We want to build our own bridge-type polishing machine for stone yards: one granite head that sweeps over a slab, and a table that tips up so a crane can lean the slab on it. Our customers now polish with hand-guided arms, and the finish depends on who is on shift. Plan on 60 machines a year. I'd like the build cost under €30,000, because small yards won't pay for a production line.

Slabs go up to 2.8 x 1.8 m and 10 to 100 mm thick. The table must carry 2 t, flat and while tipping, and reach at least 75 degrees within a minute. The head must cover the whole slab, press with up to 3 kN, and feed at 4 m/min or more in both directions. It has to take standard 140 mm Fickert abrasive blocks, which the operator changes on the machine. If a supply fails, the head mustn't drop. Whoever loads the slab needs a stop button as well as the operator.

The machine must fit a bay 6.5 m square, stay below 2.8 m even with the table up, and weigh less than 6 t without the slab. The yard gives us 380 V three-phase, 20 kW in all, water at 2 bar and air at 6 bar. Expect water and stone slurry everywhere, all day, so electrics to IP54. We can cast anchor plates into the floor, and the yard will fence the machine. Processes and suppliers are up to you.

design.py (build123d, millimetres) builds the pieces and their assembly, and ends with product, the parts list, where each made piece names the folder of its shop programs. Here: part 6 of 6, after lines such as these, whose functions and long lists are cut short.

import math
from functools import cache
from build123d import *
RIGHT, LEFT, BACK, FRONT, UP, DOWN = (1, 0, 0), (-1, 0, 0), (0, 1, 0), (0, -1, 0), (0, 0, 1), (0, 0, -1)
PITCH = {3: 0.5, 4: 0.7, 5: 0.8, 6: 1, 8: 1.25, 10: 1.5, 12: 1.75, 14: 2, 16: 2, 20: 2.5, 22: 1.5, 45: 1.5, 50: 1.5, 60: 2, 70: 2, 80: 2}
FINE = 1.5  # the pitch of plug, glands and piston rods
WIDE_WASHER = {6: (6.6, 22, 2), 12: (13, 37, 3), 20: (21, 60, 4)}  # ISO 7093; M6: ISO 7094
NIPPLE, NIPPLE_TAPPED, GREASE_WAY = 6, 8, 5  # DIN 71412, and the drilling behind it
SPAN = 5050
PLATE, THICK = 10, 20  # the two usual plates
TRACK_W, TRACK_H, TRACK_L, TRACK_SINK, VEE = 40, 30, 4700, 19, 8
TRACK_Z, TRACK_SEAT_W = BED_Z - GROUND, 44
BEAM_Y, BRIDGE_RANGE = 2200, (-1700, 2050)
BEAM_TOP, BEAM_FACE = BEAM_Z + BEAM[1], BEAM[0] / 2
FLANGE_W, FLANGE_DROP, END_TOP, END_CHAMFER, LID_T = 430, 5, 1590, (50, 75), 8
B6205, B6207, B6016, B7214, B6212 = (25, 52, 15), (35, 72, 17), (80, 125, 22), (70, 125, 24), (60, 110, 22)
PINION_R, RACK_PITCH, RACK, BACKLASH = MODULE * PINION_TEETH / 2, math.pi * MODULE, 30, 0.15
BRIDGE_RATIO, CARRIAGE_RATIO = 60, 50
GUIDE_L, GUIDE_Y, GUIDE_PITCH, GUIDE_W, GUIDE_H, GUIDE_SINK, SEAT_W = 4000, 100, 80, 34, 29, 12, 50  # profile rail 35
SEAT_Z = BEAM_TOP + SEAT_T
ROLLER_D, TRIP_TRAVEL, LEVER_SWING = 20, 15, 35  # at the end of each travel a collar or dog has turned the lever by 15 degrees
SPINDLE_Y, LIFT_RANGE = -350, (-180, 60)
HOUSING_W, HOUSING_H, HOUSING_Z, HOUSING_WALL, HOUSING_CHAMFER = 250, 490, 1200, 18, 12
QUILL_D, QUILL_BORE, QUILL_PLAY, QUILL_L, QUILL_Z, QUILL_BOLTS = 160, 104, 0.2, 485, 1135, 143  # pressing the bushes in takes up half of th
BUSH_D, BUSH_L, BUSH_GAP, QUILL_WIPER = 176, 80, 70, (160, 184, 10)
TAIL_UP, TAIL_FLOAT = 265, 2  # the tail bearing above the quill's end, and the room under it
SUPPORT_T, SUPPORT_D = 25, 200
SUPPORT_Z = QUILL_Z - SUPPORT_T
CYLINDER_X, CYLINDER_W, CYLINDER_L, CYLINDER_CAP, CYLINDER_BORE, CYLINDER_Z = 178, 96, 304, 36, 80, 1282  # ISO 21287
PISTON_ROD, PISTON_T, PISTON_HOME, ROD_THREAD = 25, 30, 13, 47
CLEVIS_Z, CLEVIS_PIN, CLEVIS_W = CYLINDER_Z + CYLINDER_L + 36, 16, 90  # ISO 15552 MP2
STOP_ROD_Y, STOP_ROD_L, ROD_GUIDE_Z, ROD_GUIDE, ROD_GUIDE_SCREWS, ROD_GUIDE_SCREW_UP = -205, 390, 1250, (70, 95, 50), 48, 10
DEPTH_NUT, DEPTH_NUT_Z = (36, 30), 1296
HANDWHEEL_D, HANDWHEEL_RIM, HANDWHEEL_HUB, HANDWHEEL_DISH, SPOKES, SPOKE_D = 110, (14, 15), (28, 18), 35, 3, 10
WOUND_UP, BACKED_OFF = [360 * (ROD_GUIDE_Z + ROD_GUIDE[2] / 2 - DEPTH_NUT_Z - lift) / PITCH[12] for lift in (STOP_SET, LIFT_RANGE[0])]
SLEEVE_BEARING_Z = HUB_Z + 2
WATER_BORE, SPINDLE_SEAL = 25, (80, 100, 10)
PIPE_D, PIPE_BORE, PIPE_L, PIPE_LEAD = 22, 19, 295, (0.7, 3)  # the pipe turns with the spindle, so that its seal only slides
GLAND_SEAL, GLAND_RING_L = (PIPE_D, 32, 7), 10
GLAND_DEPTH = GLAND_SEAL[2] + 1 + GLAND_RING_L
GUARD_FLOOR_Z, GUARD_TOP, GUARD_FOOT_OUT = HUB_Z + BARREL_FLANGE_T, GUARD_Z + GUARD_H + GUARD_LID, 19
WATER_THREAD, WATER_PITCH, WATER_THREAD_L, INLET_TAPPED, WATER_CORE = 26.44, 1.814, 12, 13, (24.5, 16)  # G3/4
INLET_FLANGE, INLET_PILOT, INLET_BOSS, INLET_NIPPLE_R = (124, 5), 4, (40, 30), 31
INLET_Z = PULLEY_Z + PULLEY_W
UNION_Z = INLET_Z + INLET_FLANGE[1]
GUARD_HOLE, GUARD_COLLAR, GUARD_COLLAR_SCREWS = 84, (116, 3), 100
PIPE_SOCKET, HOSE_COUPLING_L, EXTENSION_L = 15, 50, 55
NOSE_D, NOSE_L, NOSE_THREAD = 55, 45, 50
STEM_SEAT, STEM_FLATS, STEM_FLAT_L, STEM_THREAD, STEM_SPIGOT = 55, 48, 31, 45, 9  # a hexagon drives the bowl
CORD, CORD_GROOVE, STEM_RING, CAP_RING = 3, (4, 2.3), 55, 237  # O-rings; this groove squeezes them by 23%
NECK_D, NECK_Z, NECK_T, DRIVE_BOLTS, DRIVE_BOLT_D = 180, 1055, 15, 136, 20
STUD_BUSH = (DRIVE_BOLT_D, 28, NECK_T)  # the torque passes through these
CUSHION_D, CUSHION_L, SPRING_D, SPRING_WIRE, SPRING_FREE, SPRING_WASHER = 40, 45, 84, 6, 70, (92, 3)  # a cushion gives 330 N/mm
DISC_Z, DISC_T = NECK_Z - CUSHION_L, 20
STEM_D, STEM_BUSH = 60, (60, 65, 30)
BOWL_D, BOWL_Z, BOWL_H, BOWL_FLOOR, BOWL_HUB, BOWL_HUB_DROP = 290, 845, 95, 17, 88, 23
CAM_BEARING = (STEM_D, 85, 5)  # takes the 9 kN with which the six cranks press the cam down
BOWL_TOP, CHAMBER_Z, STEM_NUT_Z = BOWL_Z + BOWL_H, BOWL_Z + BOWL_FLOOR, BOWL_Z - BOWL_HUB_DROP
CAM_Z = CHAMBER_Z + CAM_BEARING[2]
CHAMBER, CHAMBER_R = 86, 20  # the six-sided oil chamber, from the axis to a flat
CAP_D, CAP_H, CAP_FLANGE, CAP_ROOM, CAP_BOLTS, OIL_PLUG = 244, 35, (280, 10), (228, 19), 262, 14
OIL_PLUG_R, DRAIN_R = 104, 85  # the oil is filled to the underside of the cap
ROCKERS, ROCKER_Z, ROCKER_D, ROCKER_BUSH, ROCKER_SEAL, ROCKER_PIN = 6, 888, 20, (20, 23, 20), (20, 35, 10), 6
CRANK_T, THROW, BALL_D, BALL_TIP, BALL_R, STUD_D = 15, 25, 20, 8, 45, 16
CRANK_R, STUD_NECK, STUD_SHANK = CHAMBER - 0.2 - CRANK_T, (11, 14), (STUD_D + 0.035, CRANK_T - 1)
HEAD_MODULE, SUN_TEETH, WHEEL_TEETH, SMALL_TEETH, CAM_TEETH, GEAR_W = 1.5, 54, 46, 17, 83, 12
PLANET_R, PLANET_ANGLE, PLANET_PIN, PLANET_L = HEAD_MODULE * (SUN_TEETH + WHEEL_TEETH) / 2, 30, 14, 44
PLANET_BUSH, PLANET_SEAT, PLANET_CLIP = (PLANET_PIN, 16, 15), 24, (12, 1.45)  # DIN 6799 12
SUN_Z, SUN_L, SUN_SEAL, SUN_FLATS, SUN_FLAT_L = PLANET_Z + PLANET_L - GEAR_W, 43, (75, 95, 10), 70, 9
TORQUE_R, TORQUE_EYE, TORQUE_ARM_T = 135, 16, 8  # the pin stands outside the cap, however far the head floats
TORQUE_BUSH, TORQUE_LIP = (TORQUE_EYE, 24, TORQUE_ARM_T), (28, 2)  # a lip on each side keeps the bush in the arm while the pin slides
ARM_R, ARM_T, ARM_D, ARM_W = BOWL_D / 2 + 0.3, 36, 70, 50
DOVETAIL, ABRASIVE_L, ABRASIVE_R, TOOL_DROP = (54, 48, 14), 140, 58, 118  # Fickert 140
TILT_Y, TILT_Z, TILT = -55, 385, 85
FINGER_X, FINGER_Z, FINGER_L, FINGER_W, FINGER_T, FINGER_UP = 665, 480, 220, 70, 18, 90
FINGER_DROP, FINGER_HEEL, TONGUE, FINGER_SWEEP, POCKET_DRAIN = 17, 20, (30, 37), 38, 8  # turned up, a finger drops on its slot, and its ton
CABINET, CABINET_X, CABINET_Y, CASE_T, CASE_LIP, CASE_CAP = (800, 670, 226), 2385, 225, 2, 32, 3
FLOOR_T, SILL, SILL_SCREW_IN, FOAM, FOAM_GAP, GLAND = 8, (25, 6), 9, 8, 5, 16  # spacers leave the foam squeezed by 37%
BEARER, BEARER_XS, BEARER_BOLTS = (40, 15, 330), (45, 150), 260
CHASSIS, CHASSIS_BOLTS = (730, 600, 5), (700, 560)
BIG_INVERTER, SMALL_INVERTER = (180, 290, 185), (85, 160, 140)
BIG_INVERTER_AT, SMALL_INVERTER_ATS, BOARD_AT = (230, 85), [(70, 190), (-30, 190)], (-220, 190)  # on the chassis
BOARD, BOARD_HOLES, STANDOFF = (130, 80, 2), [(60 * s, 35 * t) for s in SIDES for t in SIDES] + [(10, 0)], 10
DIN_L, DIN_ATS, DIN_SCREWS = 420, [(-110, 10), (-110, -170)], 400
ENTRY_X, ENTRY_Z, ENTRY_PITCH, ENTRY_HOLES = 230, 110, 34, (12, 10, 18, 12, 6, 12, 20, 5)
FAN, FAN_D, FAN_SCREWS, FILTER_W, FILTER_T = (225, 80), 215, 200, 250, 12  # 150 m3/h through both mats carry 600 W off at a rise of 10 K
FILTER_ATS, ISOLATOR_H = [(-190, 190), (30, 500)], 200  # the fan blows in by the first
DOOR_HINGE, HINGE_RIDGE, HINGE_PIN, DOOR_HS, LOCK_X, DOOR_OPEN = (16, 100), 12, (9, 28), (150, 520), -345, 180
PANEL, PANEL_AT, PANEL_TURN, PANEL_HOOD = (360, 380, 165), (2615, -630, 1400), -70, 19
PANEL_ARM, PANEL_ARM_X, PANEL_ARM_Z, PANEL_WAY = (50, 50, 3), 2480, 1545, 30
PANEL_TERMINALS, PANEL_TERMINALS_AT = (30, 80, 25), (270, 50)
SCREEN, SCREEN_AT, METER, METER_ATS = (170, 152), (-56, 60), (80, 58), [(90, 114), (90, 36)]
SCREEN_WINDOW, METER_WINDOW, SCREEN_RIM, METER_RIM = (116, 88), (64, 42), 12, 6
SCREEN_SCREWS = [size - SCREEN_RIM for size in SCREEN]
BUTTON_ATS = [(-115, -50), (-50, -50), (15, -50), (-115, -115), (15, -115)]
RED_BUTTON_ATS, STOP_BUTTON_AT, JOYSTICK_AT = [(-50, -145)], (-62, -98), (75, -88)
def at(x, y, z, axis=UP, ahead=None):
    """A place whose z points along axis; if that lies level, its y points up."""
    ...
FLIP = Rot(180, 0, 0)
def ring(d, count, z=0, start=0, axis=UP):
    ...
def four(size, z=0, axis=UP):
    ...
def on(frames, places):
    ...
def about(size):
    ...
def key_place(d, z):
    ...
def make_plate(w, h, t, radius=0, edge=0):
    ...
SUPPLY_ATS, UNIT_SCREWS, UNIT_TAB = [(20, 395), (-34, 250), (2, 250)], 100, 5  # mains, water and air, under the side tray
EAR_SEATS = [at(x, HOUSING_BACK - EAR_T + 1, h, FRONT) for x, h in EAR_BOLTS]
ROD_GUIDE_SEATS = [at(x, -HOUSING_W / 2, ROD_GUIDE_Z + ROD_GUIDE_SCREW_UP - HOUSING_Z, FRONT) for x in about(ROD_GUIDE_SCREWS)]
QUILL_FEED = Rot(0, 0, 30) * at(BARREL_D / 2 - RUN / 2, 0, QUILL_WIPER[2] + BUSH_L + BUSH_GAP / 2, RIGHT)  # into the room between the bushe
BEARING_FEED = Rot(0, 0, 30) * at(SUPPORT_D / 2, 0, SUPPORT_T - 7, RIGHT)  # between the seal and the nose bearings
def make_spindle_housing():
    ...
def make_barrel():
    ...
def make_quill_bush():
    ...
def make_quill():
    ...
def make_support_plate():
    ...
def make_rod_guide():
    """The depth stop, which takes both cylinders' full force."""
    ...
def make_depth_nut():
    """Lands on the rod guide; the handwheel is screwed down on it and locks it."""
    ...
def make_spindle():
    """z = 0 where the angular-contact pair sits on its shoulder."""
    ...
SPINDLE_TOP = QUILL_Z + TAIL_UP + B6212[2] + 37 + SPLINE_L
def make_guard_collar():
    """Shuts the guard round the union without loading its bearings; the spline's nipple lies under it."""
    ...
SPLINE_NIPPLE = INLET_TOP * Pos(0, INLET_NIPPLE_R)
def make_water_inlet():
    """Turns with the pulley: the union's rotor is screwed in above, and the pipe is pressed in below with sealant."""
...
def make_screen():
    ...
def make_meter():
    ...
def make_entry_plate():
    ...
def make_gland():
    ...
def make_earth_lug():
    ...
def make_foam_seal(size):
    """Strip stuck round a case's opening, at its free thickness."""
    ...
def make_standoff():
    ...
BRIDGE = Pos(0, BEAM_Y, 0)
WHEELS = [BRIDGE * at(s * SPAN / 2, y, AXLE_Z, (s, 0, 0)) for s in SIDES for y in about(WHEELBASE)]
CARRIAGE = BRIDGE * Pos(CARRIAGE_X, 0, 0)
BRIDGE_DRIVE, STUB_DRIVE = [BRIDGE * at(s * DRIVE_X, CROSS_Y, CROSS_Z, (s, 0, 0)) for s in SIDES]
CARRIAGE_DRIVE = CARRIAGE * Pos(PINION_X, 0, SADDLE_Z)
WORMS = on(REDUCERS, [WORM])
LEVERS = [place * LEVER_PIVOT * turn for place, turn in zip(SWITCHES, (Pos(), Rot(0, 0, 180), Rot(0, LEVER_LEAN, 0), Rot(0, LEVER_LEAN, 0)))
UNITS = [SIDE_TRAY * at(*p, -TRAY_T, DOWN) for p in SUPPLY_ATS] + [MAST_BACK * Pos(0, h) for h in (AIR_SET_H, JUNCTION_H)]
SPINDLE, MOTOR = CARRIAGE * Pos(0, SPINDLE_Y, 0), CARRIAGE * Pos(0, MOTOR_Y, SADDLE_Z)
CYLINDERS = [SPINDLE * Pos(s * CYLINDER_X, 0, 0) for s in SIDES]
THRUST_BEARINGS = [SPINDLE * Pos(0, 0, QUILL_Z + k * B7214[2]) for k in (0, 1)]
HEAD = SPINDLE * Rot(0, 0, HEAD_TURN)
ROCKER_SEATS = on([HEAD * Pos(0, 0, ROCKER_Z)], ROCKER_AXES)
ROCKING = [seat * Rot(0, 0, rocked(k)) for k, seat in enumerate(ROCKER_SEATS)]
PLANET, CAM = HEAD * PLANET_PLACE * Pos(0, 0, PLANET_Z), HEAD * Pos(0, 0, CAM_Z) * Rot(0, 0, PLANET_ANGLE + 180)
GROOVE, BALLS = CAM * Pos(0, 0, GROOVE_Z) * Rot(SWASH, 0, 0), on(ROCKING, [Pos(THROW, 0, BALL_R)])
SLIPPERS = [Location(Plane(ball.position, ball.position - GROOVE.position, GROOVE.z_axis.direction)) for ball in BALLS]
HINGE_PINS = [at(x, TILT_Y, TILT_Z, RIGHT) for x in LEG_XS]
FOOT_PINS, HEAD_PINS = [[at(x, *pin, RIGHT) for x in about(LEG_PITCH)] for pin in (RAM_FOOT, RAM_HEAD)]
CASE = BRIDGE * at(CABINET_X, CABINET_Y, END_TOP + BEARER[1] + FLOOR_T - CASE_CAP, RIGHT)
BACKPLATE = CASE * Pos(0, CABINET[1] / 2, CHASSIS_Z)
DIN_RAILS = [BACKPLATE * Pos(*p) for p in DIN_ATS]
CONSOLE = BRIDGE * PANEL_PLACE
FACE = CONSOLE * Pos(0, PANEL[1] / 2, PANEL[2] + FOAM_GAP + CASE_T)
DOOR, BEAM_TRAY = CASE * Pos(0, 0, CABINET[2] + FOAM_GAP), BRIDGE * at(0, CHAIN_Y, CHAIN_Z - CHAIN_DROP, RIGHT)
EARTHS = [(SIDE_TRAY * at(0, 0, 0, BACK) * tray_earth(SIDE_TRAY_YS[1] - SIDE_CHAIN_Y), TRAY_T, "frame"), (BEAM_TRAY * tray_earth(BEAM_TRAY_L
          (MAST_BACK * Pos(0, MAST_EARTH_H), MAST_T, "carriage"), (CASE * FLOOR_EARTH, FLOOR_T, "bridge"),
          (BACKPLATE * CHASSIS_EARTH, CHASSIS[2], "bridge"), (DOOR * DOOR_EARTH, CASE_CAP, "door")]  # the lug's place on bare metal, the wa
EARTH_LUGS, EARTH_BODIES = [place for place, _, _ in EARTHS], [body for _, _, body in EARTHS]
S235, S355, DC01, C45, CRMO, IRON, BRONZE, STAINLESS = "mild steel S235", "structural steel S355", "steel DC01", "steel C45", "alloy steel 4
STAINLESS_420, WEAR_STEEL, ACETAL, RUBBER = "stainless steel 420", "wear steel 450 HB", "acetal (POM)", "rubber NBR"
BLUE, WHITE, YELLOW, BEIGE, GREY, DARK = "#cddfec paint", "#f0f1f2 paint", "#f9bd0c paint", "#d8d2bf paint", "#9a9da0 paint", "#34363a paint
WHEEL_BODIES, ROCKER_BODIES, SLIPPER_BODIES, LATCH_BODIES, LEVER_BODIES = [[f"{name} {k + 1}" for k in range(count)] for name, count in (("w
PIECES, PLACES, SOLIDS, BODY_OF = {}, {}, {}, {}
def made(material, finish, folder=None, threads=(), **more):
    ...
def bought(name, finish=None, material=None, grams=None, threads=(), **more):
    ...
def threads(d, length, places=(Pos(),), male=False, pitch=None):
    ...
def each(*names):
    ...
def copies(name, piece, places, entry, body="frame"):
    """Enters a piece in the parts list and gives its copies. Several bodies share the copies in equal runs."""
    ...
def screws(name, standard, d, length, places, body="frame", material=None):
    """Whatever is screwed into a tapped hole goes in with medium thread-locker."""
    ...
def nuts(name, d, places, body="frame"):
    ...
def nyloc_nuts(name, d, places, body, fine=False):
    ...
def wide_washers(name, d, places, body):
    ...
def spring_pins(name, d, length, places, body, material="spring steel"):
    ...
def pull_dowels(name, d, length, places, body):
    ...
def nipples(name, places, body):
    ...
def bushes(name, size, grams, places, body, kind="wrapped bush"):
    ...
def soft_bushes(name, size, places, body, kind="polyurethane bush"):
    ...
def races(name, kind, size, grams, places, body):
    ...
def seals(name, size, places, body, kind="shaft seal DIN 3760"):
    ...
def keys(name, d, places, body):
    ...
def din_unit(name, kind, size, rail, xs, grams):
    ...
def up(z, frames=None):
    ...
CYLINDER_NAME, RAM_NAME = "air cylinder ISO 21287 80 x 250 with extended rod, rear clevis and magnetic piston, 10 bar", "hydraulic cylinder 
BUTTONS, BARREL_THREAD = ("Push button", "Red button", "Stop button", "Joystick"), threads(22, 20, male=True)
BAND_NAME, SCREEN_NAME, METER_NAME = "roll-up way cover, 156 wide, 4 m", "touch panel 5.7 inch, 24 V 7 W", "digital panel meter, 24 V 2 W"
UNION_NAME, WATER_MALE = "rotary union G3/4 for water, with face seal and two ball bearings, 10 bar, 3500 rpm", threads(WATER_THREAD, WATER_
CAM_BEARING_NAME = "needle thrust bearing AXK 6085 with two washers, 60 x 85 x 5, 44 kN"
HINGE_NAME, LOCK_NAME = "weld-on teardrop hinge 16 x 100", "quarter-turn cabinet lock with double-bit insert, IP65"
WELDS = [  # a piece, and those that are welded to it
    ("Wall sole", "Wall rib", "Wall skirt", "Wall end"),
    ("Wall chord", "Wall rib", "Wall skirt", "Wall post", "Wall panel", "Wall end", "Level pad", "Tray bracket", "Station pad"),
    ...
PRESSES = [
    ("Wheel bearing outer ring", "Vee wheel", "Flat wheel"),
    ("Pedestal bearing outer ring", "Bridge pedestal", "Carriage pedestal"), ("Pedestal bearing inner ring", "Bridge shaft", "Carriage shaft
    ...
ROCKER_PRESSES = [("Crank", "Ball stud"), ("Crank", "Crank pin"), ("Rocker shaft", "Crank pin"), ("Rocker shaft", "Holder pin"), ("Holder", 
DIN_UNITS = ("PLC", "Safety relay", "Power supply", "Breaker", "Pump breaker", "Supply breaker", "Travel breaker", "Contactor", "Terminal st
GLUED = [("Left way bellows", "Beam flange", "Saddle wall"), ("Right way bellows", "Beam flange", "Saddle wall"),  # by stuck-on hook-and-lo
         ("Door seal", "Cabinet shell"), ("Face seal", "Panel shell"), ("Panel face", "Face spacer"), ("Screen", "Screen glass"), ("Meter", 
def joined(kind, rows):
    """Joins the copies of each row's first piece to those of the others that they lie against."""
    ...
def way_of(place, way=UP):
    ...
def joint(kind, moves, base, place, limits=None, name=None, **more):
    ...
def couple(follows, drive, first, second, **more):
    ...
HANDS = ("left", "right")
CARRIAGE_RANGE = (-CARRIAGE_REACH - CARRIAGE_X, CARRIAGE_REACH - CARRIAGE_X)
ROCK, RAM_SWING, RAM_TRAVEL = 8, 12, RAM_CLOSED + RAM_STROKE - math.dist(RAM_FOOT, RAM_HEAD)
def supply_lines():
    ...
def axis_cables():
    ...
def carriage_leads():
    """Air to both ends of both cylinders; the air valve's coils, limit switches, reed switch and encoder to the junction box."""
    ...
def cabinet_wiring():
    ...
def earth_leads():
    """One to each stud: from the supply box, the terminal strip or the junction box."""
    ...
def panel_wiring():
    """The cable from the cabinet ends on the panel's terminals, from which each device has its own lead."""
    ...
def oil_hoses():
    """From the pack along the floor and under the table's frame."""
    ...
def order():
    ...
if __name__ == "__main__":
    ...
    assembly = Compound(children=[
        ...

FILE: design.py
        *copies("Water inlet", make_water_inlet(), HEAD * Pos(0, 0, INLET_Z), made(STAINLESS, "stainless steel"), "drive sleeve"),  # Water inlet
        *copies("Water pipe", make_water_pipe(), up(INLET_Z - INLET_BOSS[1] + PIPE_SOCKET - PIPE_L), made(STAINLESS, "chrome"), "drive sleeve"),  # Water pipe
        *nipples("Spline nipple", PLACES["Water inlet"][0] * SPLINE_NIPPLE, "drive sleeve"),  # Spline nipple
        *copies("Union rotor", make_union_rotor(), HEAD * Pos(0, 0, UNION_Z), bought(UNION_NAME, "stainless steel", STAINLESS, 200, WATER_MALE), "drive sleeve"),  # Union rotor
        *copies("Union case", make_union_case(), up(UNION_Z), bought(UNION_NAME, "stainless steel", STAINLESS, 850, threads(WATER_THREAD, WATER_THREAD_L + 1, [UNION_MOUTH], pitch=WATER_PITCH)), "carriage"),  # Union case
        *copies("Hose coupling", make_hose_coupling(), up(UNION_Z) * UNION_MOUTH, bought("hose coupling G3/4 with ferrule for 19 hose", "brass", "brass CW617N", 190, WATER_MALE), "carriage"),  # Hose coupling
        *copies("Guard collar", make_guard_collar(), up(GUARD_TOP), made(RUBBER, "black rubber"), "carriage"),  # Guard collar
        *screws("Inlet screw", "ISO7380", 4, 6, on([SPINDLE], ring(GUARD_COLLAR_SCREWS, 4, GUARD_TOP + GUARD_COLLAR[1], 45)), "carriage", STAINLESS),  # Inlet screw
        # ---- Housing and quill
        *copies("Spindle housing", make_spindle_housing(), up(HOUSING_Z), made(IRON, YELLOW), "carriage"),  # Spindle housing
        *screws("Housing bolt", "ISO4017", 16, 45, on([up(HOUSING_Z)], EAR_SEATS), "carriage"),  # Housing bolt
        *copies("Barrel", make_barrel(), up(HOUSING_Z), made(S355, YELLOW), "carriage"),  # Barrel
        *copies("Nipple extension", make_nipple_extension(), up(HOUSING_Z) * QUILL_FEED, bought("grease extension M6, 55 long", "zinc steel", "steel", 26, threads(NIPPLE, 6, male=True) + threads(NIPPLE, 8, [Pos(0, 0, EXTENSION_L)])), "carriage"),  # Nipple extension
        *nipples("Quill nipple", up(EXTENSION_L, PLACES["Nipple extension"]), "carriage"),  # Quill nipple
        *copies("Quill bush", make_quill_bush(), [up(HOUSING_Z + QUILL_WIPER[2] + k * (BUSH_L + BUSH_GAP)) for k in (0, 1)], made(BRONZE, "bronze"), "carriage"),  # Quill bush
        *seals("Quill wiper", QUILL_WIPER, up(HOUSING_Z + QUILL_WIPER[2]) * FLIP, "carriage", "rod wiper"),  # Quill wiper
        *copies("Quill", make_quill(), up(QUILL_Z), made(C45, "chrome"), "quill"),  # Quill
        *copies("Support plate", make_support_plate(), up(SUPPORT_Z), made(S355, YELLOW, threads=threads(12, SUPPORT_T, [Pos(0, y, SUPPORT_T) for y in (STOP_ROD_Y, TORQUE_R)])), "quill"),  # Support plate
        *screws("Support screw", "ISO4762", 8, 40, on([SPINDLE], ring(QUILL_BOLTS, 6, SUPPORT_Z, 0, DOWN)), "quill", STAINLESS),  # Support screw
        *nipples("Bearing nipple", up(SUPPORT_Z) * BEARING_FEED, "quill"),  # Bearing nipple
        *seals("Spindle seal", SPINDLE_SEAL, up(SUPPORT_Z + 2), "quill"),  # Spindle seal
        *copies("Spindle", make_spindle(), HEAD * Pos(0, 0, QUILL_Z), made(CRMO, "steel"), "spindle"),  # Spindle
        *races("Nose bearing outer ring", "angular contact ball bearing 7214", B7214, 580, THRUST_BEARINGS, "quill"),  # Nose bearing outer ring
        *races("Nose bearing inner ring", "angular contact ball bearing 7214", B7214, 520, THRUST_BEARINGS, "spindle"),  # Nose bearing inner ring
        *copies("Nose bearing nut", make_lock_nut(70), up(QUILL_Z + 2 * B7214[2]), bought("lock nut with locking insert KMK14, M70 x 2", "steel", C45, 250, threads(70, -12)), "spindle"),  # Nose bearing nut
        *races("Tail bearing outer ring", "sealed ball bearing 6212-2RS C3", B6212, 430, up(QUILL_Z + TAIL_UP), "quill"),  # Tail bearing outer ring
        *races("Tail bearing inner ring", "sealed ball bearing 6212-2RS C3", B6212, 360, up(QUILL_Z + TAIL_UP), "spindle"),  # Tail bearing inner ring
        *copies("Tail bearing nut", make_lock_nut(60), up(QUILL_Z + TAIL_UP + B6212[2]), bought("lock nut with locking insert KMK12, M60 x 2", "steel", C45, 180, threads(60, -11)), "spindle"),  # Tail bearing nut
        *copies("Gland seal", make_rod_seal(GLAND_SEAL), up(SPINDLE_TOP - GLAND_DEPTH), bought("rod seal 22 x 32 x 7, u-cup of water-resistant polyurethane, 400 bar", "blue rubber", "polyurethane rubber"), "spindle"),  # Gland seal
        *copies("Gland ring", make_gland_ring(), up(SPINDLE_TOP - GLAND_RING_L), made(BRONZE, "bronze"), "spindle"),  # Gland ring
        *copies("Cylinder barrel", make_cylinder_barrel(), up(CYLINDER_Z, CYLINDERS), bought(CYLINDER_NAME, "#e6e6e2 paint", "aluminium", 1500, threads(8, 20, on(BARREL_ENDS, TIE_SCREWS))), "carriage"),  # Cylinder barrel
        *copies("Cylinder nose", make_cylinder_nose(), up(CYLINDER_Z, CYLINDERS), bought(CYLINDER_NAME, "black paint", "aluminium", 600), "carriage"),  # Cylinder nose
        *copies("Cylinder tail", make_cylinder_tail(), up(CYLINDER_Z + CYLINDER_L, CYLINDERS), bought(CYLINDER_NAME, "black paint", "aluminium", 700, threads(3, REED_TAPPED, [REED * REED_SCREW])), "carriage"),  # Cylinder tail
        *copies("Cylinder rod", make_cylinder_rod(), up(QUILL_Z, CYLINDERS), bought(CYLINDER_NAME, "chrome", "steel", 1750, threads(16, ROD_THREAD, male=True, pitch=FINE)), "quill"),  # Cylinder rod
        *screws("Tie screw", "ISO4762", 8, 45, on(PLACES["Cylinder barrel"], up(CYLINDER_CAP - 9, on(BARREL_ENDS, TIE_SCREWS))), "carriage"),  # Tie screw
        *nyloc_nuts("Rod nut", 16, on(CYLINDERS, [at(0, 0, SUPPORT_Z, DOWN)]), "quill", fine=True),  # Rod nut
        *copies("Clevis pin", make_clevis_pin(), on(CYLINDERS, [at(0, -CLEVIS_W / 2, CLEVIS_Z, FRONT)]), bought("grooved clevis pin 16 x 96", "zinc steel", C45), "carriage"),  # Clevis pin
        *copies("Clevis clip", make_clevis_clip(), on(CYLINDERS, [at(0, CLEVIS_W / 2 + 0.32, CLEVIS_Z, BACK)]), bought("DIN6799 12"), "carriage"),  # Clevis clip
        *copies("Reed switch", make_reed_switch(), PLACES["Cylinder tail"][0] * REED, bought("cylinder reed switch, 24 V", "black plastic", "PA6", 6), "carriage"),  # Reed switch
        *screws("Reed screw", "ISO4762", 3, 12, PLACES["Reed switch"][0] * REED_SCREW * Pos(0, 0, 6), "carriage", STAINLESS),  # Reed screw
        *copies("Stop rod", make_pin(12, STOP_ROD_L, -STOP_ROD_L), SPINDLE * Pos(0, STOP_ROD_Y, SUPPORT_Z + STOP_ROD_L + 5), bought(f"ROD M12x{STOP_ROD_L}", YELLOW), "quill"),  # Stop rod
        *nuts("Stop nut", 12, SPINDLE * Pos(0, STOP_ROD_Y, QUILL_Z), "quill"),  # Stop nut
        *copies("Depth nut", make_depth_nut(), SPINDLE * Pos(0, STOP_ROD_Y, DEPTH_NUT_Z), made(C45, "blackened steel", threads=threads(12, -DEPTH_NUT[1])), "depth stop"),  # Depth nut
        *copies("Handwheel", make_handwheel(), up(DEPTH_NUT[1], PLACES["Depth nut"]), bought("dished three-spoke handwheel 110, tapped M12", YELLOW, IRON, 490, threads(12, -HANDWHEEL_HUB[1])), "depth lock"),  # Handwheel
        *copies("Rod guide", make_rod_guide(), SPINDLE * at(0, -HOUSING_W / 2, ROD_GUIDE_Z, UP, LEFT), made(S235, YELLOW), "carriage"),  # Rod guide
        *screws("Rod guide screw", "ISO4762", 8, 110, up(ROD_GUIDE[1], on([up(HOUSING_Z)], ROD_GUIDE_SEATS)), "carriage"),  # Rod guide screw
        # ---- Head
        *copies("Spindle flange", make_spindle_flange(), HEAD * Pos(0, 0, NECK_Z), made(C45, YELLOW), "spindle"),  # Spindle flange
        *keys("Nose key", NOSE_D, HEAD * key_place(NOSE_D, NECK_Z + NOSE_L / 2), "spindle"),  # Nose key
        *copies("Nose nut", make_lock_nut(NOSE_THREAD), up(NECK_Z - SPRING_WASHER[1]) * FLIP, bought("lock nut with locking insert KMK10, M50 x 1.5", "zinc steel", C45, 140, threads(NOSE_THREAD, -11)), "spindle"),  # Nose nut
        *copies("Spring washer", make_spring_washer(), up(NECK_Z) * FLIP, made(STAINLESS, "stainless steel"), "spindle"),  # Spring washer
        *copies("Head spring", make_head_spring(), up(DISC_Z), made(STAINLESS, "stainless steel"), "spindle"),  # Head spring
        *copies("Nose O-ring", make_o_ring(30.5, CORD), up(QUILL_Z - 129), bought("ORING 30.5x3"), "spindle"),  # Nose O-ring
        *soft_bushes("Cushion", (DRIVE_BOLT_D + 0.5, CUSHION_D, CUSHION_L), on([HEAD], ring(DRIVE_BOLTS, 6, DISC_Z)), "spindle", "hollow polyurethane spring"),  # Cushion
        *soft_bushes("Stud bush", STUD_BUSH, on([HEAD], ring(DRIVE_BOLTS, 6, NECK_Z)), "spindle"),  # Stud bush
        *copies("Drive stud", make_drive_stud(), on([HEAD], ring(DRIVE_BOLTS, 6, DISC_Z)), made(CRMO, "zinc steel", threads=threads(16, 16, [Pos(0, 0, -4)], True)), "spindle"),  # Drive stud
        *wide_washers("Stud washer", 12, on([HEAD], ring(DRIVE_BOLTS, 6, NECK_Z + NECK_T)), "spindle"),  # Stud washer
        *nyloc_nuts("Stud nut", 12, up(WIDE_WASHER[12][2], PLACES["Stud washer"]), "spindle"),  # Stud nut
        *copies("Disc seat", make_disc_seat(), HEAD * Pos(0, 0, DISC_Z), made(STAINLESS_420, YELLOW, threads=threads(16, DISC_T, ring(DRIVE_BOLTS, 6))), "spindle"),  # Disc seat
        *copies("Stem O-ring", make_o_ring(STEM_RING, CORD), up(CHAMBER_Z - STEM_SPIGOT / 2), bought(f"ORING {STEM_RING}x{CORD}"), "spindle"),  # Stem O-ring
        *copies("Stem nut", make_lock_nut(STEM_THREAD), up(STEM_NUT_Z) * FLIP, bought("stainless lock nut with locking insert KMK9, M45 x 1.5", "stainless steel", STAINLESS, 120, threads(STEM_THREAD, -10)), "spindle"),  # Stem nut
        *copies("Head bowl", make_head_bowl(), HEAD * Pos(0, 0, BOWL_Z), made(IRON, YELLOW), "spindle"),  # Head bowl
        *copies("Cap O-ring", make_o_ring(CAP_RING, CORD), up(BOWL_TOP - CORD_GROOVE[1] / 2), bought(f"ORING {CAP_RING}x{CORD}"), "spindle"),  # Cap O-ring
        *copies("Head cap", make_head_cap(), HEAD * Pos(0, 0, BOWL_TOP), made(IRON, YELLOW), "spindle"),  # Head cap
        *screws("Cap screw", "ISO4762", 8, 25, on([HEAD], ring(CAP_BOLTS, 6, BOWL_TOP + CAP_FLANGE[1], 30)), "spindle", STAINLESS),  # Cap screw
        *copies("Oil plug", make_set_screw(OIL_PLUG, 10), [HEAD * Pos(-OIL_PLUG_R, 0, BOWL_TOP + CAP_H), PLACES["Head bowl"][0] * DRAIN], bought("taper plug DIN 906 M14 x 1.5", "brass", "brass CW617N", 10, threads(OIL_PLUG, 10, male=True, pitch=FINE)), "spindle"),  # Oil plug
        *seals("Cap seal", SUN_SEAL, up(BOWL_TOP + CAP_H) * FLIP, "spindle"),  # Cap seal
        *copies("Sun gear", make_sun_gear(), up(SUN_Z) * Rot(0, 0, SUN_TURN), made(C45, "steel"), "quill"),  # Sun gear
        *copies("Torque arm", make_torque_arm(), up(SUN_Z + SUN_L - SUN_FLAT_L), made(S235, YELLOW), "quill"),  # Torque arm
        *copies("Torque bush", make_torque_bush(), PLACES["Torque arm"][0] * Pos(0, TORQUE_R), bought("polyurethane grommet bush {} x {} x {}, 90 Shore A".format(*TORQUE_BUSH), "#5a2416 rubber", "polyurethane rubber"), "quill"),  # Torque bush
        *screws("Torque arm screw", "ISO4026", 4, 16, PLACES["Torque arm"][0] * ARM_SCREW, "quill", STAINLESS),  # Torque arm screw
        *copies("Torque pin", make_torque_pin(), SPINDLE * Pos(0, TORQUE_R, SUPPORT_Z), made(CRMO, "zinc steel", threads=threads(12, 18, [Pos(0, 0, 21.5)], True)), "quill"),  # Torque pin
        *copies("Planet", make_planet(), PLANET * Rot(0, 0, 180), made(CRMO, "steel"), "planet"),  # Planet
        *bushes("Planet bush", PLANET_BUSH, 5, [PLANET * Pos(0, 0, z) for z in (1, PLANET_L - PLANET_BUSH[2] - 1)], "planet"),  # Planet bush
        *copies("Planet pin", make_planet_pin(), PLANET, made(CRMO, "steel"), "spindle"),  # Planet pin
        *copies("Planet clip", make_clevis_clip(), PLANET * Pos(0, 0, -0.2 - PLANET_CLIP[1]), bought("DIN6799 12"), "spindle"),  # Planet clip
        *copies("Cam bearing", make_ring(*CAM_BEARING[:2], CAM_BEARING[2] - 1.03), up(CHAMBER_Z), bought(CAM_BEARING_NAME, "ground steel", "bearing steel 100Cr6", 55), "spindle"),  # Cam bearing
        *copies("Cam bearing washer", make_ring(*CAM_BEARING[:2], 1), up(CAM_Z - 1), bought(CAM_BEARING_NAME, "ground steel", "bearing steel 100Cr6", 22), "cam"),  # Cam bearing washer
        *copies("Swash cam", make_swash_cam(), CAM, made(CRMO, "steel"), "cam"),  # Swash cam
        *bushes("Stem bush", STEM_BUSH, 110, [up(z) for z in (CAM_Z + 2, SUN_Z - STEM_BUSH[2] - 2, SUN_Z + 6)], ["cam", "cam", "quill"], "PTFE-lined wrapped bush"),  # Stem bush
        *copies("Felt ring", make_ring(STEM_D - 0.6, STEM_BUSH[1] + 0.6, 5), up(SUN_Z + STEM_BUSH[2] + 6), bought("oiled felt ring 60 x 66 x 5", "grey fabric", "felt", 1), "quill"),  # Felt ring
        *bushes("Rocker bush", ROCKER_BUSH, 15, on(ROCKER_SEATS, [Pos(0, 0, r) for r in (CHAMBER + 1, ROCKER_SEAL_R - ROCKER_BUSH[2] - 5)]), "spindle"),  # Rocker bush
        *seals("Rocker seal", ROCKER_SEAL, on(up(ROCKER_SEAL_R + ROCKER_SEAL[2], ROCKER_SEATS), [FLIP]), "spindle"),  # Rocker seal
        *copies("Rocker shaft", make_rocker_shaft(), up(CRANK_R, ROCKING), made(CRMO, "chrome"), ROCKER_BODIES),  # Rocker shaft
        *copies("Crank", make_crank(), up(CRANK_R, ROCKING), made(S355, "steel"), ROCKER_BODIES),  # Crank
        *copies("Ball stud", make_ball_stud(), BALLS, made(CRMO, "steel"), ROCKER_BODIES),  # Ball stud
        *copies("Slipper", make_slipper(), on(SLIPPERS, [Pos(), FLIP]), made(BRONZE, "bronze"), SLIPPER_BODIES),  # Slipper

        *pull_dowels("Crank pin", ROCKER_PIN, 32, on(ROCKING, [at(0, -16, CRANK_R + CRANK_T / 2, BACK)]), ROCKER_BODIES),  # Crank pin
        *copies("Holder", make_holder(), up(ARM_R, ROCKING), made("cast steel", YELLOW), ROCKER_BODIES),  # Holder
        *spring_pins("Holder pin", ROCKER_PIN, 60, on(PLACES["Holder"], [HOLDER_PIN * Pos(0, 0, -65)]), ROCKER_BODIES, STAINLESS_420),  # Holder pin
        *copies("Abrasive", make_abrasive(), up(ABRASIVE_R, ROCKING), bought("Fickert diamond abrasive block 140", "#4b3a22 plastic", "bakelite", 620), ROCKER_BODIES),  # Abrasive
        *wide_washers("Block keeper", 6, on(PLACES["Holder"], [BLOCK_KEEPER]), ROCKER_BODIES),  # Block keeper
        *screws("Block keeper screw", "ISO7380", 6, 12, up(WIDE_WASHER[6][2], PLACES["Block keeper"]), ROCKER_BODIES, STAINLESS),  # Block keeper screw
        # ---- Cabinet
        *copies("Bearer", make_bearer(), [BRIDGE * at(CABINET_X + x, 0, END_TOP, BACK) for x in BEARER_XS], made(S235, DARK), "bridge"),  # Bearer
        *copies("Cabinet floor", make_cabinet_floor(), CASE, made(S235, WHITE), "bridge"),  # Cabinet floor
        *copies("Cabinet shell", make_cabinet_shell(), CASE, made(DC01, WHITE), "bridge"),  # Cabinet shell
        *copies("Cabinet roof", make_cabinet_roof(), CASE * at(0, CABINET[1] - CASE_CAP, CABINET[2] / 2, BACK), made(DC01, WHITE), "bridge"),  # Cabinet roof
        *screws("Cabinet bolt", "ISO4017", 8, 20, on([CASE], CABINET_BOLTS), "bridge"),  # Cabinet bolt
        *copies("Cabinet door", make_cabinet_door(), DOOR, made(DC01, WHITE), "door"),  # Cabinet door
        *copies("Case hinge", make_door_hinge(False), on([DOOR], DOOR_HINGES), bought(HINGE_NAME, WHITE, S235, 95), "bridge"),  # Case hinge
        *copies("Door hinge", make_door_hinge(True), on(PLACES["Case hinge"], [Rot(0, 0, 90)]), bought(HINGE_NAME, WHITE, S235, 70), "door"),  # Door hinge
        *copies("Cabinet sill", make_cabinet_sill(), on([CASE], sills(CABINET)), made(S235, WHITE), "bridge"),  # Cabinet sill
        *copies("Door seal", make_foam_seal(CABINET), DOOR * Pos(0, CABINET[1] / 2, -FOAM_GAP / 2), bought("self-adhesive foam strip 8 x 8, 2.8 m", "black rubber", "EPDM foam", 25), "bridge"),  # Door seal
        *copies("Door lock", make_door_lock(), on([DOOR], DOOR_LOCKS), bought(LOCK_NAME, "chrome", "zinc", 40, threads(22, LOCK_L, male=True)), "door"),  # Door lock
        *copies("Lock insert", make_lock_insert(), PLACES["Door lock"], bought(LOCK_NAME, "chrome", "zinc", 18, threads(5, 10, [LATCH_SCREW])), LATCH_BODIES),  # Lock insert
        *copies("Door latch", make_door_latch(), PLACES["Door lock"], bought("cranked tongue 35 for a quarter-turn lock", "zinc steel", "steel", 25), LATCH_BODIES),  # Door latch
        *screws("Latch screw", "ISO7380", 5, 8, on(PLACES["Door lock"], [LATCH_SCREW]), LATCH_BODIES),  # Latch screw
        *copies("Lock nut", make_ring(22, 30, 5), on(PLACES["Door lock"], [at(0, 0, -CASE_CAP, DOWN)]), bought("ring nut M22 x 1.5, steel", "zinc steel", "steel", 12, threads(22, -5)), "door"),  # Lock nut
        *copies("Gland", make_gland(), [CASE * PANEL_CABLE_HOLE] + on([CONSOLE], PANEL_GLANDS), bought("GLAND M16"), "bridge"),  # Gland
        *copies("Chassis bar", make_chassis_bar(), [CASE * at(x, CABINET[1] / 2, CASE_T, BACK) for x in about(CHASSIS_BOLTS[0])], made(S235, WHITE), "bridge"),  # Chassis bar
        *copies("Chassis", make_chassis(), BACKPLATE, made(S235, "zinc steel"), "bridge"),  # Chassis
        *screws("Chassis screw", "ISO4762", 6, 12, on([BACKPLATE], four(CHASSIS_BOLTS)), "bridge"),  # Chassis screw
        *screws("Earth stud", "ISO4762", 6, 16, [place * at(0, 0, -t, DOWN) for place, t, _ in EARTHS], EARTH_BODIES, STAINLESS),  # Earth stud
        *copies("Earth lug", make_earth_lug(), EARTH_LUGS, bought("ring terminal M6", "tin", "copper", 3), EARTH_BODIES),  # Earth lug
        *nuts("Earth nut", 6, up(1, EARTH_LUGS), EARTH_BODIES),  # Earth nut
        *copies("Spindle inverter", make_inverter(BIG_INVERTER), BACKPLATE * Pos(*BIG_INVERTER_AT), bought("frequency inverter 380 V, 32 A", "dark grey plastic", "ABS", 6500), "bridge"),  # Spindle inverter
        *copies("Travel inverter", make_inverter(SMALL_INVERTER), [BACKPLATE * Pos(*p) for p in SMALL_INVERTER_ATS], bought("frequency inverter 380 V, 3.8 A", "dark grey plastic", "ABS", 1300), "bridge"),  # Travel inverter
        *screws("Inverter screw", "ISO4762", 5, 10, on(PLACES["Spindle inverter"], inverter_screws(BIG_INVERTER, 4)) + on(PLACES["Travel inverter"], inverter_screws(SMALL_INVERTER, 4)), "bridge"),  # Inverter screw
        *copies("DIN rail", make_din_rail(), DIN_RAILS, bought("top-hat rail 35 x 7.5, 420 long", "zinc steel", "steel", 140), "bridge"),  # DIN rail
        *screws("DIN rail screw", "ISO7380", 5, 8, on(DIN_RAILS, ring(DIN_SCREWS, 2, 1)), "bridge"),  # DIN rail screw
        *din_unit("PLC", "PLC 24 V, 24 inputs, 16 outputs, 2 counters, with rail clip", (150, 90, 80), 0, [-115], 550),  # PLC
        *din_unit("Safety relay", "two-channel safety relay 24 V with rail clip", (23, 100, 114), 0, [-27], 200),  # Safety relay
        *din_unit("Power supply", "power supply 380 V to 24 V, 10 A, with rail clip", (60, 125, 114), 0, [101], 900),  # Power supply
        *din_unit("Breaker", "circuit breaker 63 A, 4 poles, with earth leakage trip and rail clip", (108, 90, 76), 1, [120], 650),  # Breaker
        *din_unit("Pump breaker", "motor starter with circuit breaker 4 to 6.3 A, coil 24 V, with rail clip", (45, 90, 76), 0, [10], 260),  # Pump breaker
        *din_unit("Supply breaker", "circuit breaker 4 A, 2 poles, with rail clip", (36, 90, 76), 0, [52], 220),  # Supply breaker
        *din_unit("Travel breaker", "circuit breaker 16 A, 3 poles, with rail clip", (54, 90, 76), 0, [160], 330),  # Travel breaker
        *din_unit("Contactor", "contactor 65 A with mirror contact, coil 24 V, with rail clip", (55, 90, 110), 1, [20, -45], 600),  # Contactor
        *din_unit("Terminal strip", "three-tier terminal strip, 48 ways, with rail clip", (96, 56, 48), 1, [-135], 260),  # Terminal strip
        *copies("Relay board", make_relay_board(), BACKPLATE * Pos(*BOARD_AT, STANDOFF), made("FR4", "green plastic"), "bridge"),  # Relay board
        *copies("Standoff", make_standoff(), [BACKPLATE * Pos(*BOARD_AT) * Pos(*p) for p in BOARD_HOLES], bought("hexagon standoff M3 x 10, male and female", "brass", "brass C360", 2, threads(3, 6, male=True) + threads(3, 7, [Pos(0, 0, STANDOFF)])), "bridge"),  # Standoff
        *screws("Board screw", "ISO4762", 3, 6, up(STANDOFF + BOARD[2], PLACES["Standoff"]), "bridge"),  # Board screw
        *copies("Fan", make_fan(), DOOR * Pos(*FILTER_ATS[0]), bought("fan 225 x 80, 24 V 40 W", "black plastic", "PBT-GF30", 1400, threads(5, 12, four((FAN_SCREWS, FAN_SCREWS)))), "door"),  # Fan
        *copies("Fan guard", make_fan_guard(), [DOOR * Pos(*p, CASE_CAP) for p in FILTER_ATS], bought("filter guard 250 with mat and seal, IP54", "light grey plastic", "ABS", 350), "door"),  # Fan guard
        *screws("Fan screw", "ISO7380", 5, 25, on(PLACES["Fan guard"], four((FAN_SCREWS, FAN_SCREWS), FILTER_T)), "door"),  # Fan screw
        *nuts("Filter nut", 5, on([DOOR * Pos(*FILTER_ATS[1])], four((FAN_SCREWS, FAN_SCREWS), 0, DOWN)), "door"),  # Filter nut
        *copies("Isolator handle", make_control(20, [(66, 8), (44, 26)]), CASE * CABINET_SIDE * Pos(0, ISOLATOR_H), bought("lockable rotary handle 22", "red plastic", "PA6", 70, BARREL_THREAD), "bridge"),  # Isolator handle
        *copies("Isolator", make_isolator(), CASE * CABINET_SIDE * Pos(0, ISOLATOR_H, -CASE_T), bought("main switch 63 A, 380 V, for a centre hole", "black plastic", "PA6", 220, threads(22, 20)), "bridge"),  # Isolator
        *copies("Cable entry", make_entry_plate(), CASE * at(ENTRY_X, CASE_CAP - FLOOR_T, ENTRY_Z, FRONT), bought("cable entry frame with grommets and strain relief", "black plastic", "PA6", 160), "bridge"),  # Cable entry
        *screws("Entry screw", "ISO4762", 5, 20, on(PLACES["Cable entry"], ring(ENTRY_L + 24, 2, 12)), "bridge"),  # Entry screw
        *copies("Supply box", make_tabbed_box(70, 80, 70), UNITS[0], bought("mains terminal box 63 A with cable glands, IP65", "light grey plastic", "PC", 400)),  # Supply box
        *copies("Water valve", make_tabbed_box(44, 80, 90), UNITS[1], bought("water solenoid valve G3/4, 24 V 10 W", "brass", "brass CW617N", 800)),  # Water valve
        *copies("Air cock", make_tabbed_box(24, 80, 45), UNITS[2], bought("venting shut-off cock G3/8 with quick coupling", "brass", "brass CW617N", 300)),  # Air cock
        *copies("Air set", make_air_set(), UNITS[3], bought("air filter with two regulators, 5/3 solenoid valve and pilot checks, 24 V 5 W", GREY, "aluminium", 900), "carriage"),  # Air set
        *copies("Junction box", make_tabbed_box(70, 80, 50), UNITS[4], bought("sensor terminal box with cable glands, IP65", "light grey plastic", "PC", 220), "carriage"),  # Junction box
        *screws("Unit screw", "ISO7380", 5, 10, on(UNITS, ring(UNIT_SCREWS, 2, UNIT_TAB, 90)), ["frame"] * 3 + ["carriage"] * 2),  # Unit screw
        *copies("Loader station", make_station(), PLACES["Station pad"][0] * at(0, PLATE, 0, BACK), bought("control station with emergency stop, 2 NC, and two push buttons, IP65, 24 V", "yellow plastic", "PC", 320)),  # Loader station
        *screws("Station screw", "ISO7380", 5, 12, on(PLACES["Loader station"], ring(UNIT_SCREWS, 2, UNIT_TAB, 90))),  # Station screw
        # ---- Control panel
        *copies("Panel arm", make_panel_arm(), BRIDGE * at(PANEL_ARM_X, -BEAM_FACE - THICK, PANEL_ARM_Z, FRONT), made(S235, WHITE), "bridge"),  # Panel arm
        *copies("Panel shell", make_panel_shell(), CONSOLE, made(DC01, WHITE), "bridge"),  # Panel shell
        *copies("Panel cap", make_panel_cap(), [CONSOLE * at(0, h, (PANEL[2] + PANEL_HOOD) / 2, BACK) for h in (0, PANEL[1] - CASE_CAP)], made(DC01, WHITE), "bridge"),  # Panel cap
        *copies("Panel doubler", make_panel_doubler(), CONSOLE, made(S235, WHITE), "bridge"),  # Panel doubler
        *copies("Panel terminals", make_tabbed_box(*PANEL_TERMINALS), CONSOLE * TERMINAL_SEAT, bought("two-tier terminal strip, 32 ways, for screw fixing", "light grey plastic", "PA6", 120), "bridge"),  # Panel terminals
        *screws("Terminal screw", "ISO7380", 5, 10, on(PLACES["Panel terminals"], [Pos(0, y, UNIT_TAB) for y in about(UNIT_SCREWS)]), "bridge"),  # Terminal screw
        *copies("Panel sill", make_panel_sill(), on([CONSOLE], sills(PANEL)), made(S235, WHITE), "bridge"),  # Panel sill
        *copies("Face seal", make_foam_seal(PANEL), FACE * Pos(0, 0, -CASE_T - FOAM_GAP / 2), bought("self-adhesive foam strip 8 x 8, 1.3 m", "black rubber", "EPDM foam", 12), "bridge"),  # Face seal
        *copies("Face spacer", make_ring(4.3, 8, FOAM_GAP), up(-CASE_T - FOAM_GAP, on([FACE], FACE_SCREWS)), bought("self-adhesive spacer 4.3 x 8 x 5", "black plastic", "PA6"), "bridge"),  # Face spacer
        *copies("Panel face", make_panel_face(), FACE, made(DC01, "#b9b8b2 paint"), "bridge"),  # Panel face
        *copies("Face nut", make_weld_nut(), on([FACE * at(0, 0, -2 * CASE_T - FOAM_GAP, DOWN)], FACE_SIDES), bought("hexagon weld nut DIN 929 M4", WHITE, "steel", 1.2, threads(4, 4.2, [Pos(0, 0, 3.5)])), "bridge"),  # Face nut
        *screws("Face screw", "ISO7380", 4, 12, on([FACE], FACE_SCREWS), "bridge"),  # Face screw
        *copies("Screen", make_screen(), FACE * Pos(*SCREEN_AT), bought(SCREEN_NAME, "#1c2a40 plastic", "ABS", 600, threads(3, 5, four(SCREEN_SCREWS, 0, DOWN))), "bridge"),  # Screen
        *screws("Screen screw", "ISO4762", 3, 6, on(PLACES["Screen"], four(SCREEN_SCREWS, -CASE_T, DOWN)), "bridge"),  # Screen screw
        *copies("Screen glass", make_plate(*SCREEN_WINDOW, 1.5), FACE * Pos(*SCREEN_AT, 5), bought(SCREEN_NAME, "#62b0f5 plastic", "glass", 40), "bridge"),  # Screen glass
        *copies("Meter", make_meter(), [FACE * Pos(*p) for p in METER_ATS], bought(METER_NAME, "#8a2a28 plastic", "ABS", 150), "bridge"),  # Meter
        *copies("Meter glass", make_plate(*METER_WINDOW, 1.5), [FACE * Pos(*p, 5) for p in METER_ATS], bought(METER_NAME, "#2a0e10 plastic", "PC", 5), "bridge"),  # Meter glass
        *copies("Push button", make_control(46, [(30, 8), (23, 6)]), [FACE * Pos(*p) for p in BUTTON_ATS], bought("push button 22, black, 24 V", "black plastic", "PA6", 30, BARREL_THREAD), "bridge"),  # Push button
        *copies("Red button", make_control(46, [(30, 8), (23, 6)]), [FACE * Pos(*p) for p in RED_BUTTON_ATS], bought("push button 22, red, 24 V", "red plastic", "PA6", 30, BARREL_THREAD), "bridge"),  # Red button
        *copies("Stop button", make_control(46, [(30, 8), (22, 12), (40, 14)]), FACE * Pos(*STOP_BUTTON_AT), bought("emergency stop 22, head 40, 2 NC", "red plastic", "PA6", 53, BARREL_THREAD), "bridge"),  # Stop button
        *copies("Joystick", make_control(46, [(36, 10), (14, 26), (36, 26)]), FACE * Pos(*JOYSTICK_AT), bought("four-way joystick switch 22, 24 V", "black plastic", "PA6", 80, BARREL_THREAD), "bridge"),  # Joystick
        *copies("Ring nut", make_ring(22, 30, 8), on([p for name in BUTTONS for p in PLACES[name]], [Pos(0, 0, -CASE_T) * FLIP]), bought("ring nut M22 x 1.5", "black plastic", "PA6", 3, threads(22, -8)), "bridge"),  # Ring nut
    ])

    product = {
        "name": "Bridge stone polishing machine",
        "yearly": 60,
        "pieces": PIECES,
        "bodies": {body: [copy for copy in BODY_OF if BODY_OF[copy] == body] for body in ("frame", *BODY_OF.values())},
        "joins": (joined("weld", WELDS) + joined("press", PRESSES) + joined("snap", [("DIN rail", *DIN_UNITS), ("Meter", "Panel face")]) + joined("glue", GLUED)
                  + [[a, b, "press"] for first, second in ROCKER_PRESSES for a, b in zip(each(first), each(second))]),
        "joints": [
            joint("slide", "bridge", "frame", at(-SPAN / 2, BEAM_Y, TRACK_Z + TRACK_H, BACK), BRIDGE_RANGE),
            *[joint("hinge", body, "bridge", place) for body, place in zip(WHEEL_BODIES, WHEELS)],
            joint("hinge", "cross shaft", "bridge", BRIDGE_DRIVE),
            joint("hinge", "bridge rotor", "bridge", WORMS[0]),
            joint("slide", "carriage", "bridge", CARRIAGE * at(0, 0, SEAT_Z + GUIDE_H, RIGHT), CARRIAGE_RANGE),
            joint("hinge", "carriage pinion", "carriage", CARRIAGE_DRIVE),
            joint("hinge", "carriage rotor", "carriage", WORMS[1]),
            *[joint("hinge", body, ("bridge", "carriage")[k // 2], LEVERS[k] * at(0, 0, 0, BACK), (0, LEVER_SWING)) for k, body in enumerate(LEVER_BODIES)],
            joint("slide", "quill", "carriage", up(HOUSING_Z), LIFT_RANGE, "lift", after={"depth lock": BACKED_OFF, "depth stop": BACKED_OFF}),
            joint("screw", "depth stop", "quill", PLACES["Depth nut"][0], (0, BACKED_OFF), pitch=PITCH[12], after={"depth lock": BACKED_OFF}),
            joint("screw", "depth lock", "quill", PLACES["Handwheel"][0], (0, BACKED_OFF), pitch=PITCH[12]),
            joint("hinge", "spindle", "quill", up(QUILL_Z)),
            joint("hinge", "drive sleeve", "carriage", up(SLEEVE_BEARING_Z)),
            joint("hinge", "main rotor", "carriage", MOTOR),
            joint("hinge", "planet", "spindle", PLANET),
            joint("hinge", "cam", "spindle", up(CAM_Z)),
            *[joint("hinge", body, "spindle", ROCKING[k] * Pos(0, 0, CHAMBER), (-ROCK - rocked(k), ROCK - rocked(k))) for k, body in enumerate(ROCKER_BODIES)],
            *[joint("hinge", body, "cam", GROOVE) for body in SLIPPER_BODIES],
            joint("hinge", "table", "frame", HINGE_PINS[1], (0, TILT), "tilt", after={"bridge": BRIDGE_RANGE[1]}),  # the parked bridge frees it by its rear limit switch
            *[joint("hinge", f"{hand} ram", "frame", place, (-RAM_SWING, 1)) for hand, place in zip(HANDS, FOOT_PINS)],
            *[joint("slide", f"{hand} ram rod", f"{hand} ram", place, (0, RAM_TRAVEL)) for hand, place in zip(HANDS, PLACES["Ram rod"])],
            *[joint("turn-slide", f"{hand} finger", "table", Pos(place.position), {"turn": (0, FINGER_UP), "slide": (-FINGER_DROP, 0)}, about=way_of(place), after={f"{hand} finger.turn": FINGER_UP}, holds_by="hand")
              for hand, place in zip(HANDS, PLACES["Slab finger"])],
            joint("hinge", "door", "bridge", PLACES["Case hinge"][0], (0, DOOR_OPEN), after=dict.fromkeys(LATCH_BODIES, 90), lifts_off=True),
            *[joint("hinge", body, "door", place, (0, 90), holds_by=[latch, "Cabinet shell-1"]) for body, place, latch in zip(LATCH_BODIES, PLACES["Door lock"], each("Door latch"))]],
        "stops": [{"joint": f"{hand} finger.{move}", "at": value, "between": [f"Slab finger-{k + 1}", f"{other}-{k + 1}"]}
                  for k, hand in enumerate(HANDS) for move, value, other in (("turn", 0, "Finger pocket"), ("turn", FINGER_UP, "Finger pocket"), ("slide", 0, "Finger bush"), ("slide", -FINGER_DROP, "Finger bush"))]
                 + [{"joint": "tilt", "at": 0, "between": ["Upper rear beam-1", "Rest pad-2"]}, {"joint": "tilt", "at": TILT, "between": ["Ram rod-1", "Ram barrel-1"]},
                    {"joint": "lift", "at": LIFT_RANGE[0], "between": ["Depth nut-1", "Rod guide-1"]}],
        "loops": [{"between": [f"{hand} ram rod", "table"], "at": tuple(place.position), "axis": RIGHT} for hand, place in zip(HANDS, HEAD_PINS)]
                 + [{"between": [slippers, rocker], "type": "ball", "at": tuple(ball.position), "axis": UP} for slippers, rocker, ball in zip(SLIPPER_BODIES, ROCKER_BODIES, BALLS)],
        "couples": [
            *[couple(body, "bridge", wheel, wheel.split()[0] + " track-1", friction=True) for body, wheel in zip(WHEEL_BODIES, each("Vee wheel", "Flat wheel"))],
            couple("cross shaft", "bridge", "Pinion-1", "Bridge rack-1", ratio=math.degrees(1 / PINION_R)),  # the second pinion runs in the other rack alike
            couple("bridge rotor", "cross shaft", "Bridge worm-1", "Bridge worm wheel-1", ratio=BRIDGE_RATIO, unit=True),
            couple("carriage pinion", "carriage", "Pinion-3", "Carriage rack-1", ratio=math.degrees(1 / PINION_R)),
            couple("carriage rotor", "carriage pinion", "Carriage worm-1", "Carriage worm wheel-1", ratio=CARRIAGE_RATIO, unit=True),
            couple("drive sleeve", "spindle", "Drive sleeve-1", "Spindle-1", ratio=1),  # a sliding spline
            couple("main rotor", "drive sleeve", "Motor pulley-1", "Spindle pulley-1", belt="Belt-1"),  # all four belts pull
            couple("planet", "spindle", "Planet-1", "Sun gear-1", ratio=SUN_TEETH / WHEEL_TEETH, planet=True),
            couple("cam", "planet", "Swash cam-1", "Planet-1", ratio=-SMALL_TEETH / CAM_TEETH)],
        "followers": [{"joint": body, "between": [lever, cam], "toward": -1} for body, lever, cam in zip(LEVER_BODIES, each("Switch lever"), each("Trip collar", "Trip dog"))],
        "slings": [[copy, "bridge", "carriage"] for copy in each("Left way bellows", "Right way bellows")]
                  + [[copy, "frame", "bridge"] for copy in each("Front dust band", "Rear dust band")],
        "drives": [
            {"joint": "bridge", "by": ["Bridge motor-1", "Bridge rotor-1"], "rated": 10000, "peak": 15000, "speed": 74, "brake": True},
            {"joint": "carriage", "by": ["Carriage motor-1", "Carriage rotor-1"], "rated": 6000, "peak": 9000, "speed": 88},
            {"joint": "lift", "by": ["Cylinder barrel-1", "Cylinder rod-1"], "rated": 4500, "peak": 5400, "speed": 80},  # both cylinders together, at 5 and 6 bar
            {"joint": "spindle", "by": ["Main motor-1", "Main rotor-1"], "rated": 250, "peak": 375, "speed": 3324},  # anticlockwise from above; the inverter bars the other way
            {"joint": "tilt", "by": ["Ram barrel-1", "Ram rod-1"], "rated": 31500, "peak": 36000, "speed": 2, "brake": True}],  # both rams together, at 140 and 160 bar; the brake is their load-holding valves
        "tools": [{"on": "Head bowl-1", "at": tuple(up(ROCKER_Z - TOOL_DROP).position), "payload_kg": 60}],
        # Mains: 380 V, three phases, 63 A; supply box, side chain, isolator, breaker. Wall, beam, carriage, cabinet, chassis and door each have an earth stud.
        #   Two 65 A contactors in series feed the inverters: spindle 32 A for 15 kW (cable 18) and, behind 16 A, bridge 3.8 A for 1.1 kW (12, with the brake's cores), carriage 3.8 A for 0.75 kW (10).
        #   They also feed the oil pump, 2.2 kW 5 A, through its starter (cable 12 back through the side chain, with the cores of the valves, the table switch and the loader's station; armoured on the floor).
        # 24 V, 10 A, from the power supply behind 4 A: PLC, panel (cable 10), fan (4), safety relay and, through its contacts, the relay board, which switches the brake and the air, water and oil valves.
        #   PLC inputs: bridge encoder (6), bridge limit switches (8, by way of the panel); carriage encoder, limit switches and reed switch (12, from the junction box, with the air valve's cores).
        #   The stop buttons of panel and loader's station lie in series on both channels of the safety relay, which drops and monitors both contactors, and cuts the relay board's supply.
        #   The table tilts only while a button is held. The lead of the tilt-up coil runs through the make contact of the bridge's rear limit switch; the bridge runs only with the table down.
        "cables": supply_lines() + axis_cables() + carriage_leads() + cabinet_wiring() + earth_leads() + panel_wiring() + oil_hoses(),
        "order": order(),
        "show": [
            {"move": {"depth lock": WOUND_UP}, "seconds": 0.3},
            {"move": {"depth stop": WOUND_UP}, "seconds": 0.2},
            {"move": {"carriage": -900, "lift": -120, "spindle": 360}, "seconds": 1},
            {"move": {"carriage": 1100, "spindle": 1440}, "seconds": 1.5, "steady": True},
            {"move": {"bridge": -800, "spindle": 1800}, "seconds": 0.6, "steady": True},
            {"move": {"carriage": 0, "spindle": 2520}, "seconds": 1, "steady": True},
            {"move": {"lift": 40, "bridge": BRIDGE_RANGE[1]}, "seconds": 1.1},
            {"move": {f"{hand} finger.turn": FINGER_UP for hand in HANDS}, "seconds": 0.3},
            {"move": {f"{hand} finger.slide": -FINGER_DROP for hand in HANDS}, "seconds": 0.2},
            {"move": {"tilt": TILT}, "seconds": 1.2}],
        "carries": [{"on": each("Timber"), "newtons": 20000}],
        "stands": False,
        "mounted": each("Wall sole", "Foot", "Power pack"),  # the soles are welded to plates cast into the floor, the others anchored; the site fences the machine in
        "spec": {"grams": 5200000, "volts": 380, "watts": 20000, "ip": 54,  # the mass is an estimate, with steel walls and table
                 "loads": [{"on": "Head bowl-1", "newtons": 3000, "way": UP}],
                 "flows": [{"of": "water", "bar": 2, "in": tuple((PLACES["Hose coupling"][0] * Pos(0, 0, HOSE_COUPLING_L - 4)).position), "out": tuple(up(STEM_NUT_Z - 8).position), "bore": 16}]}}
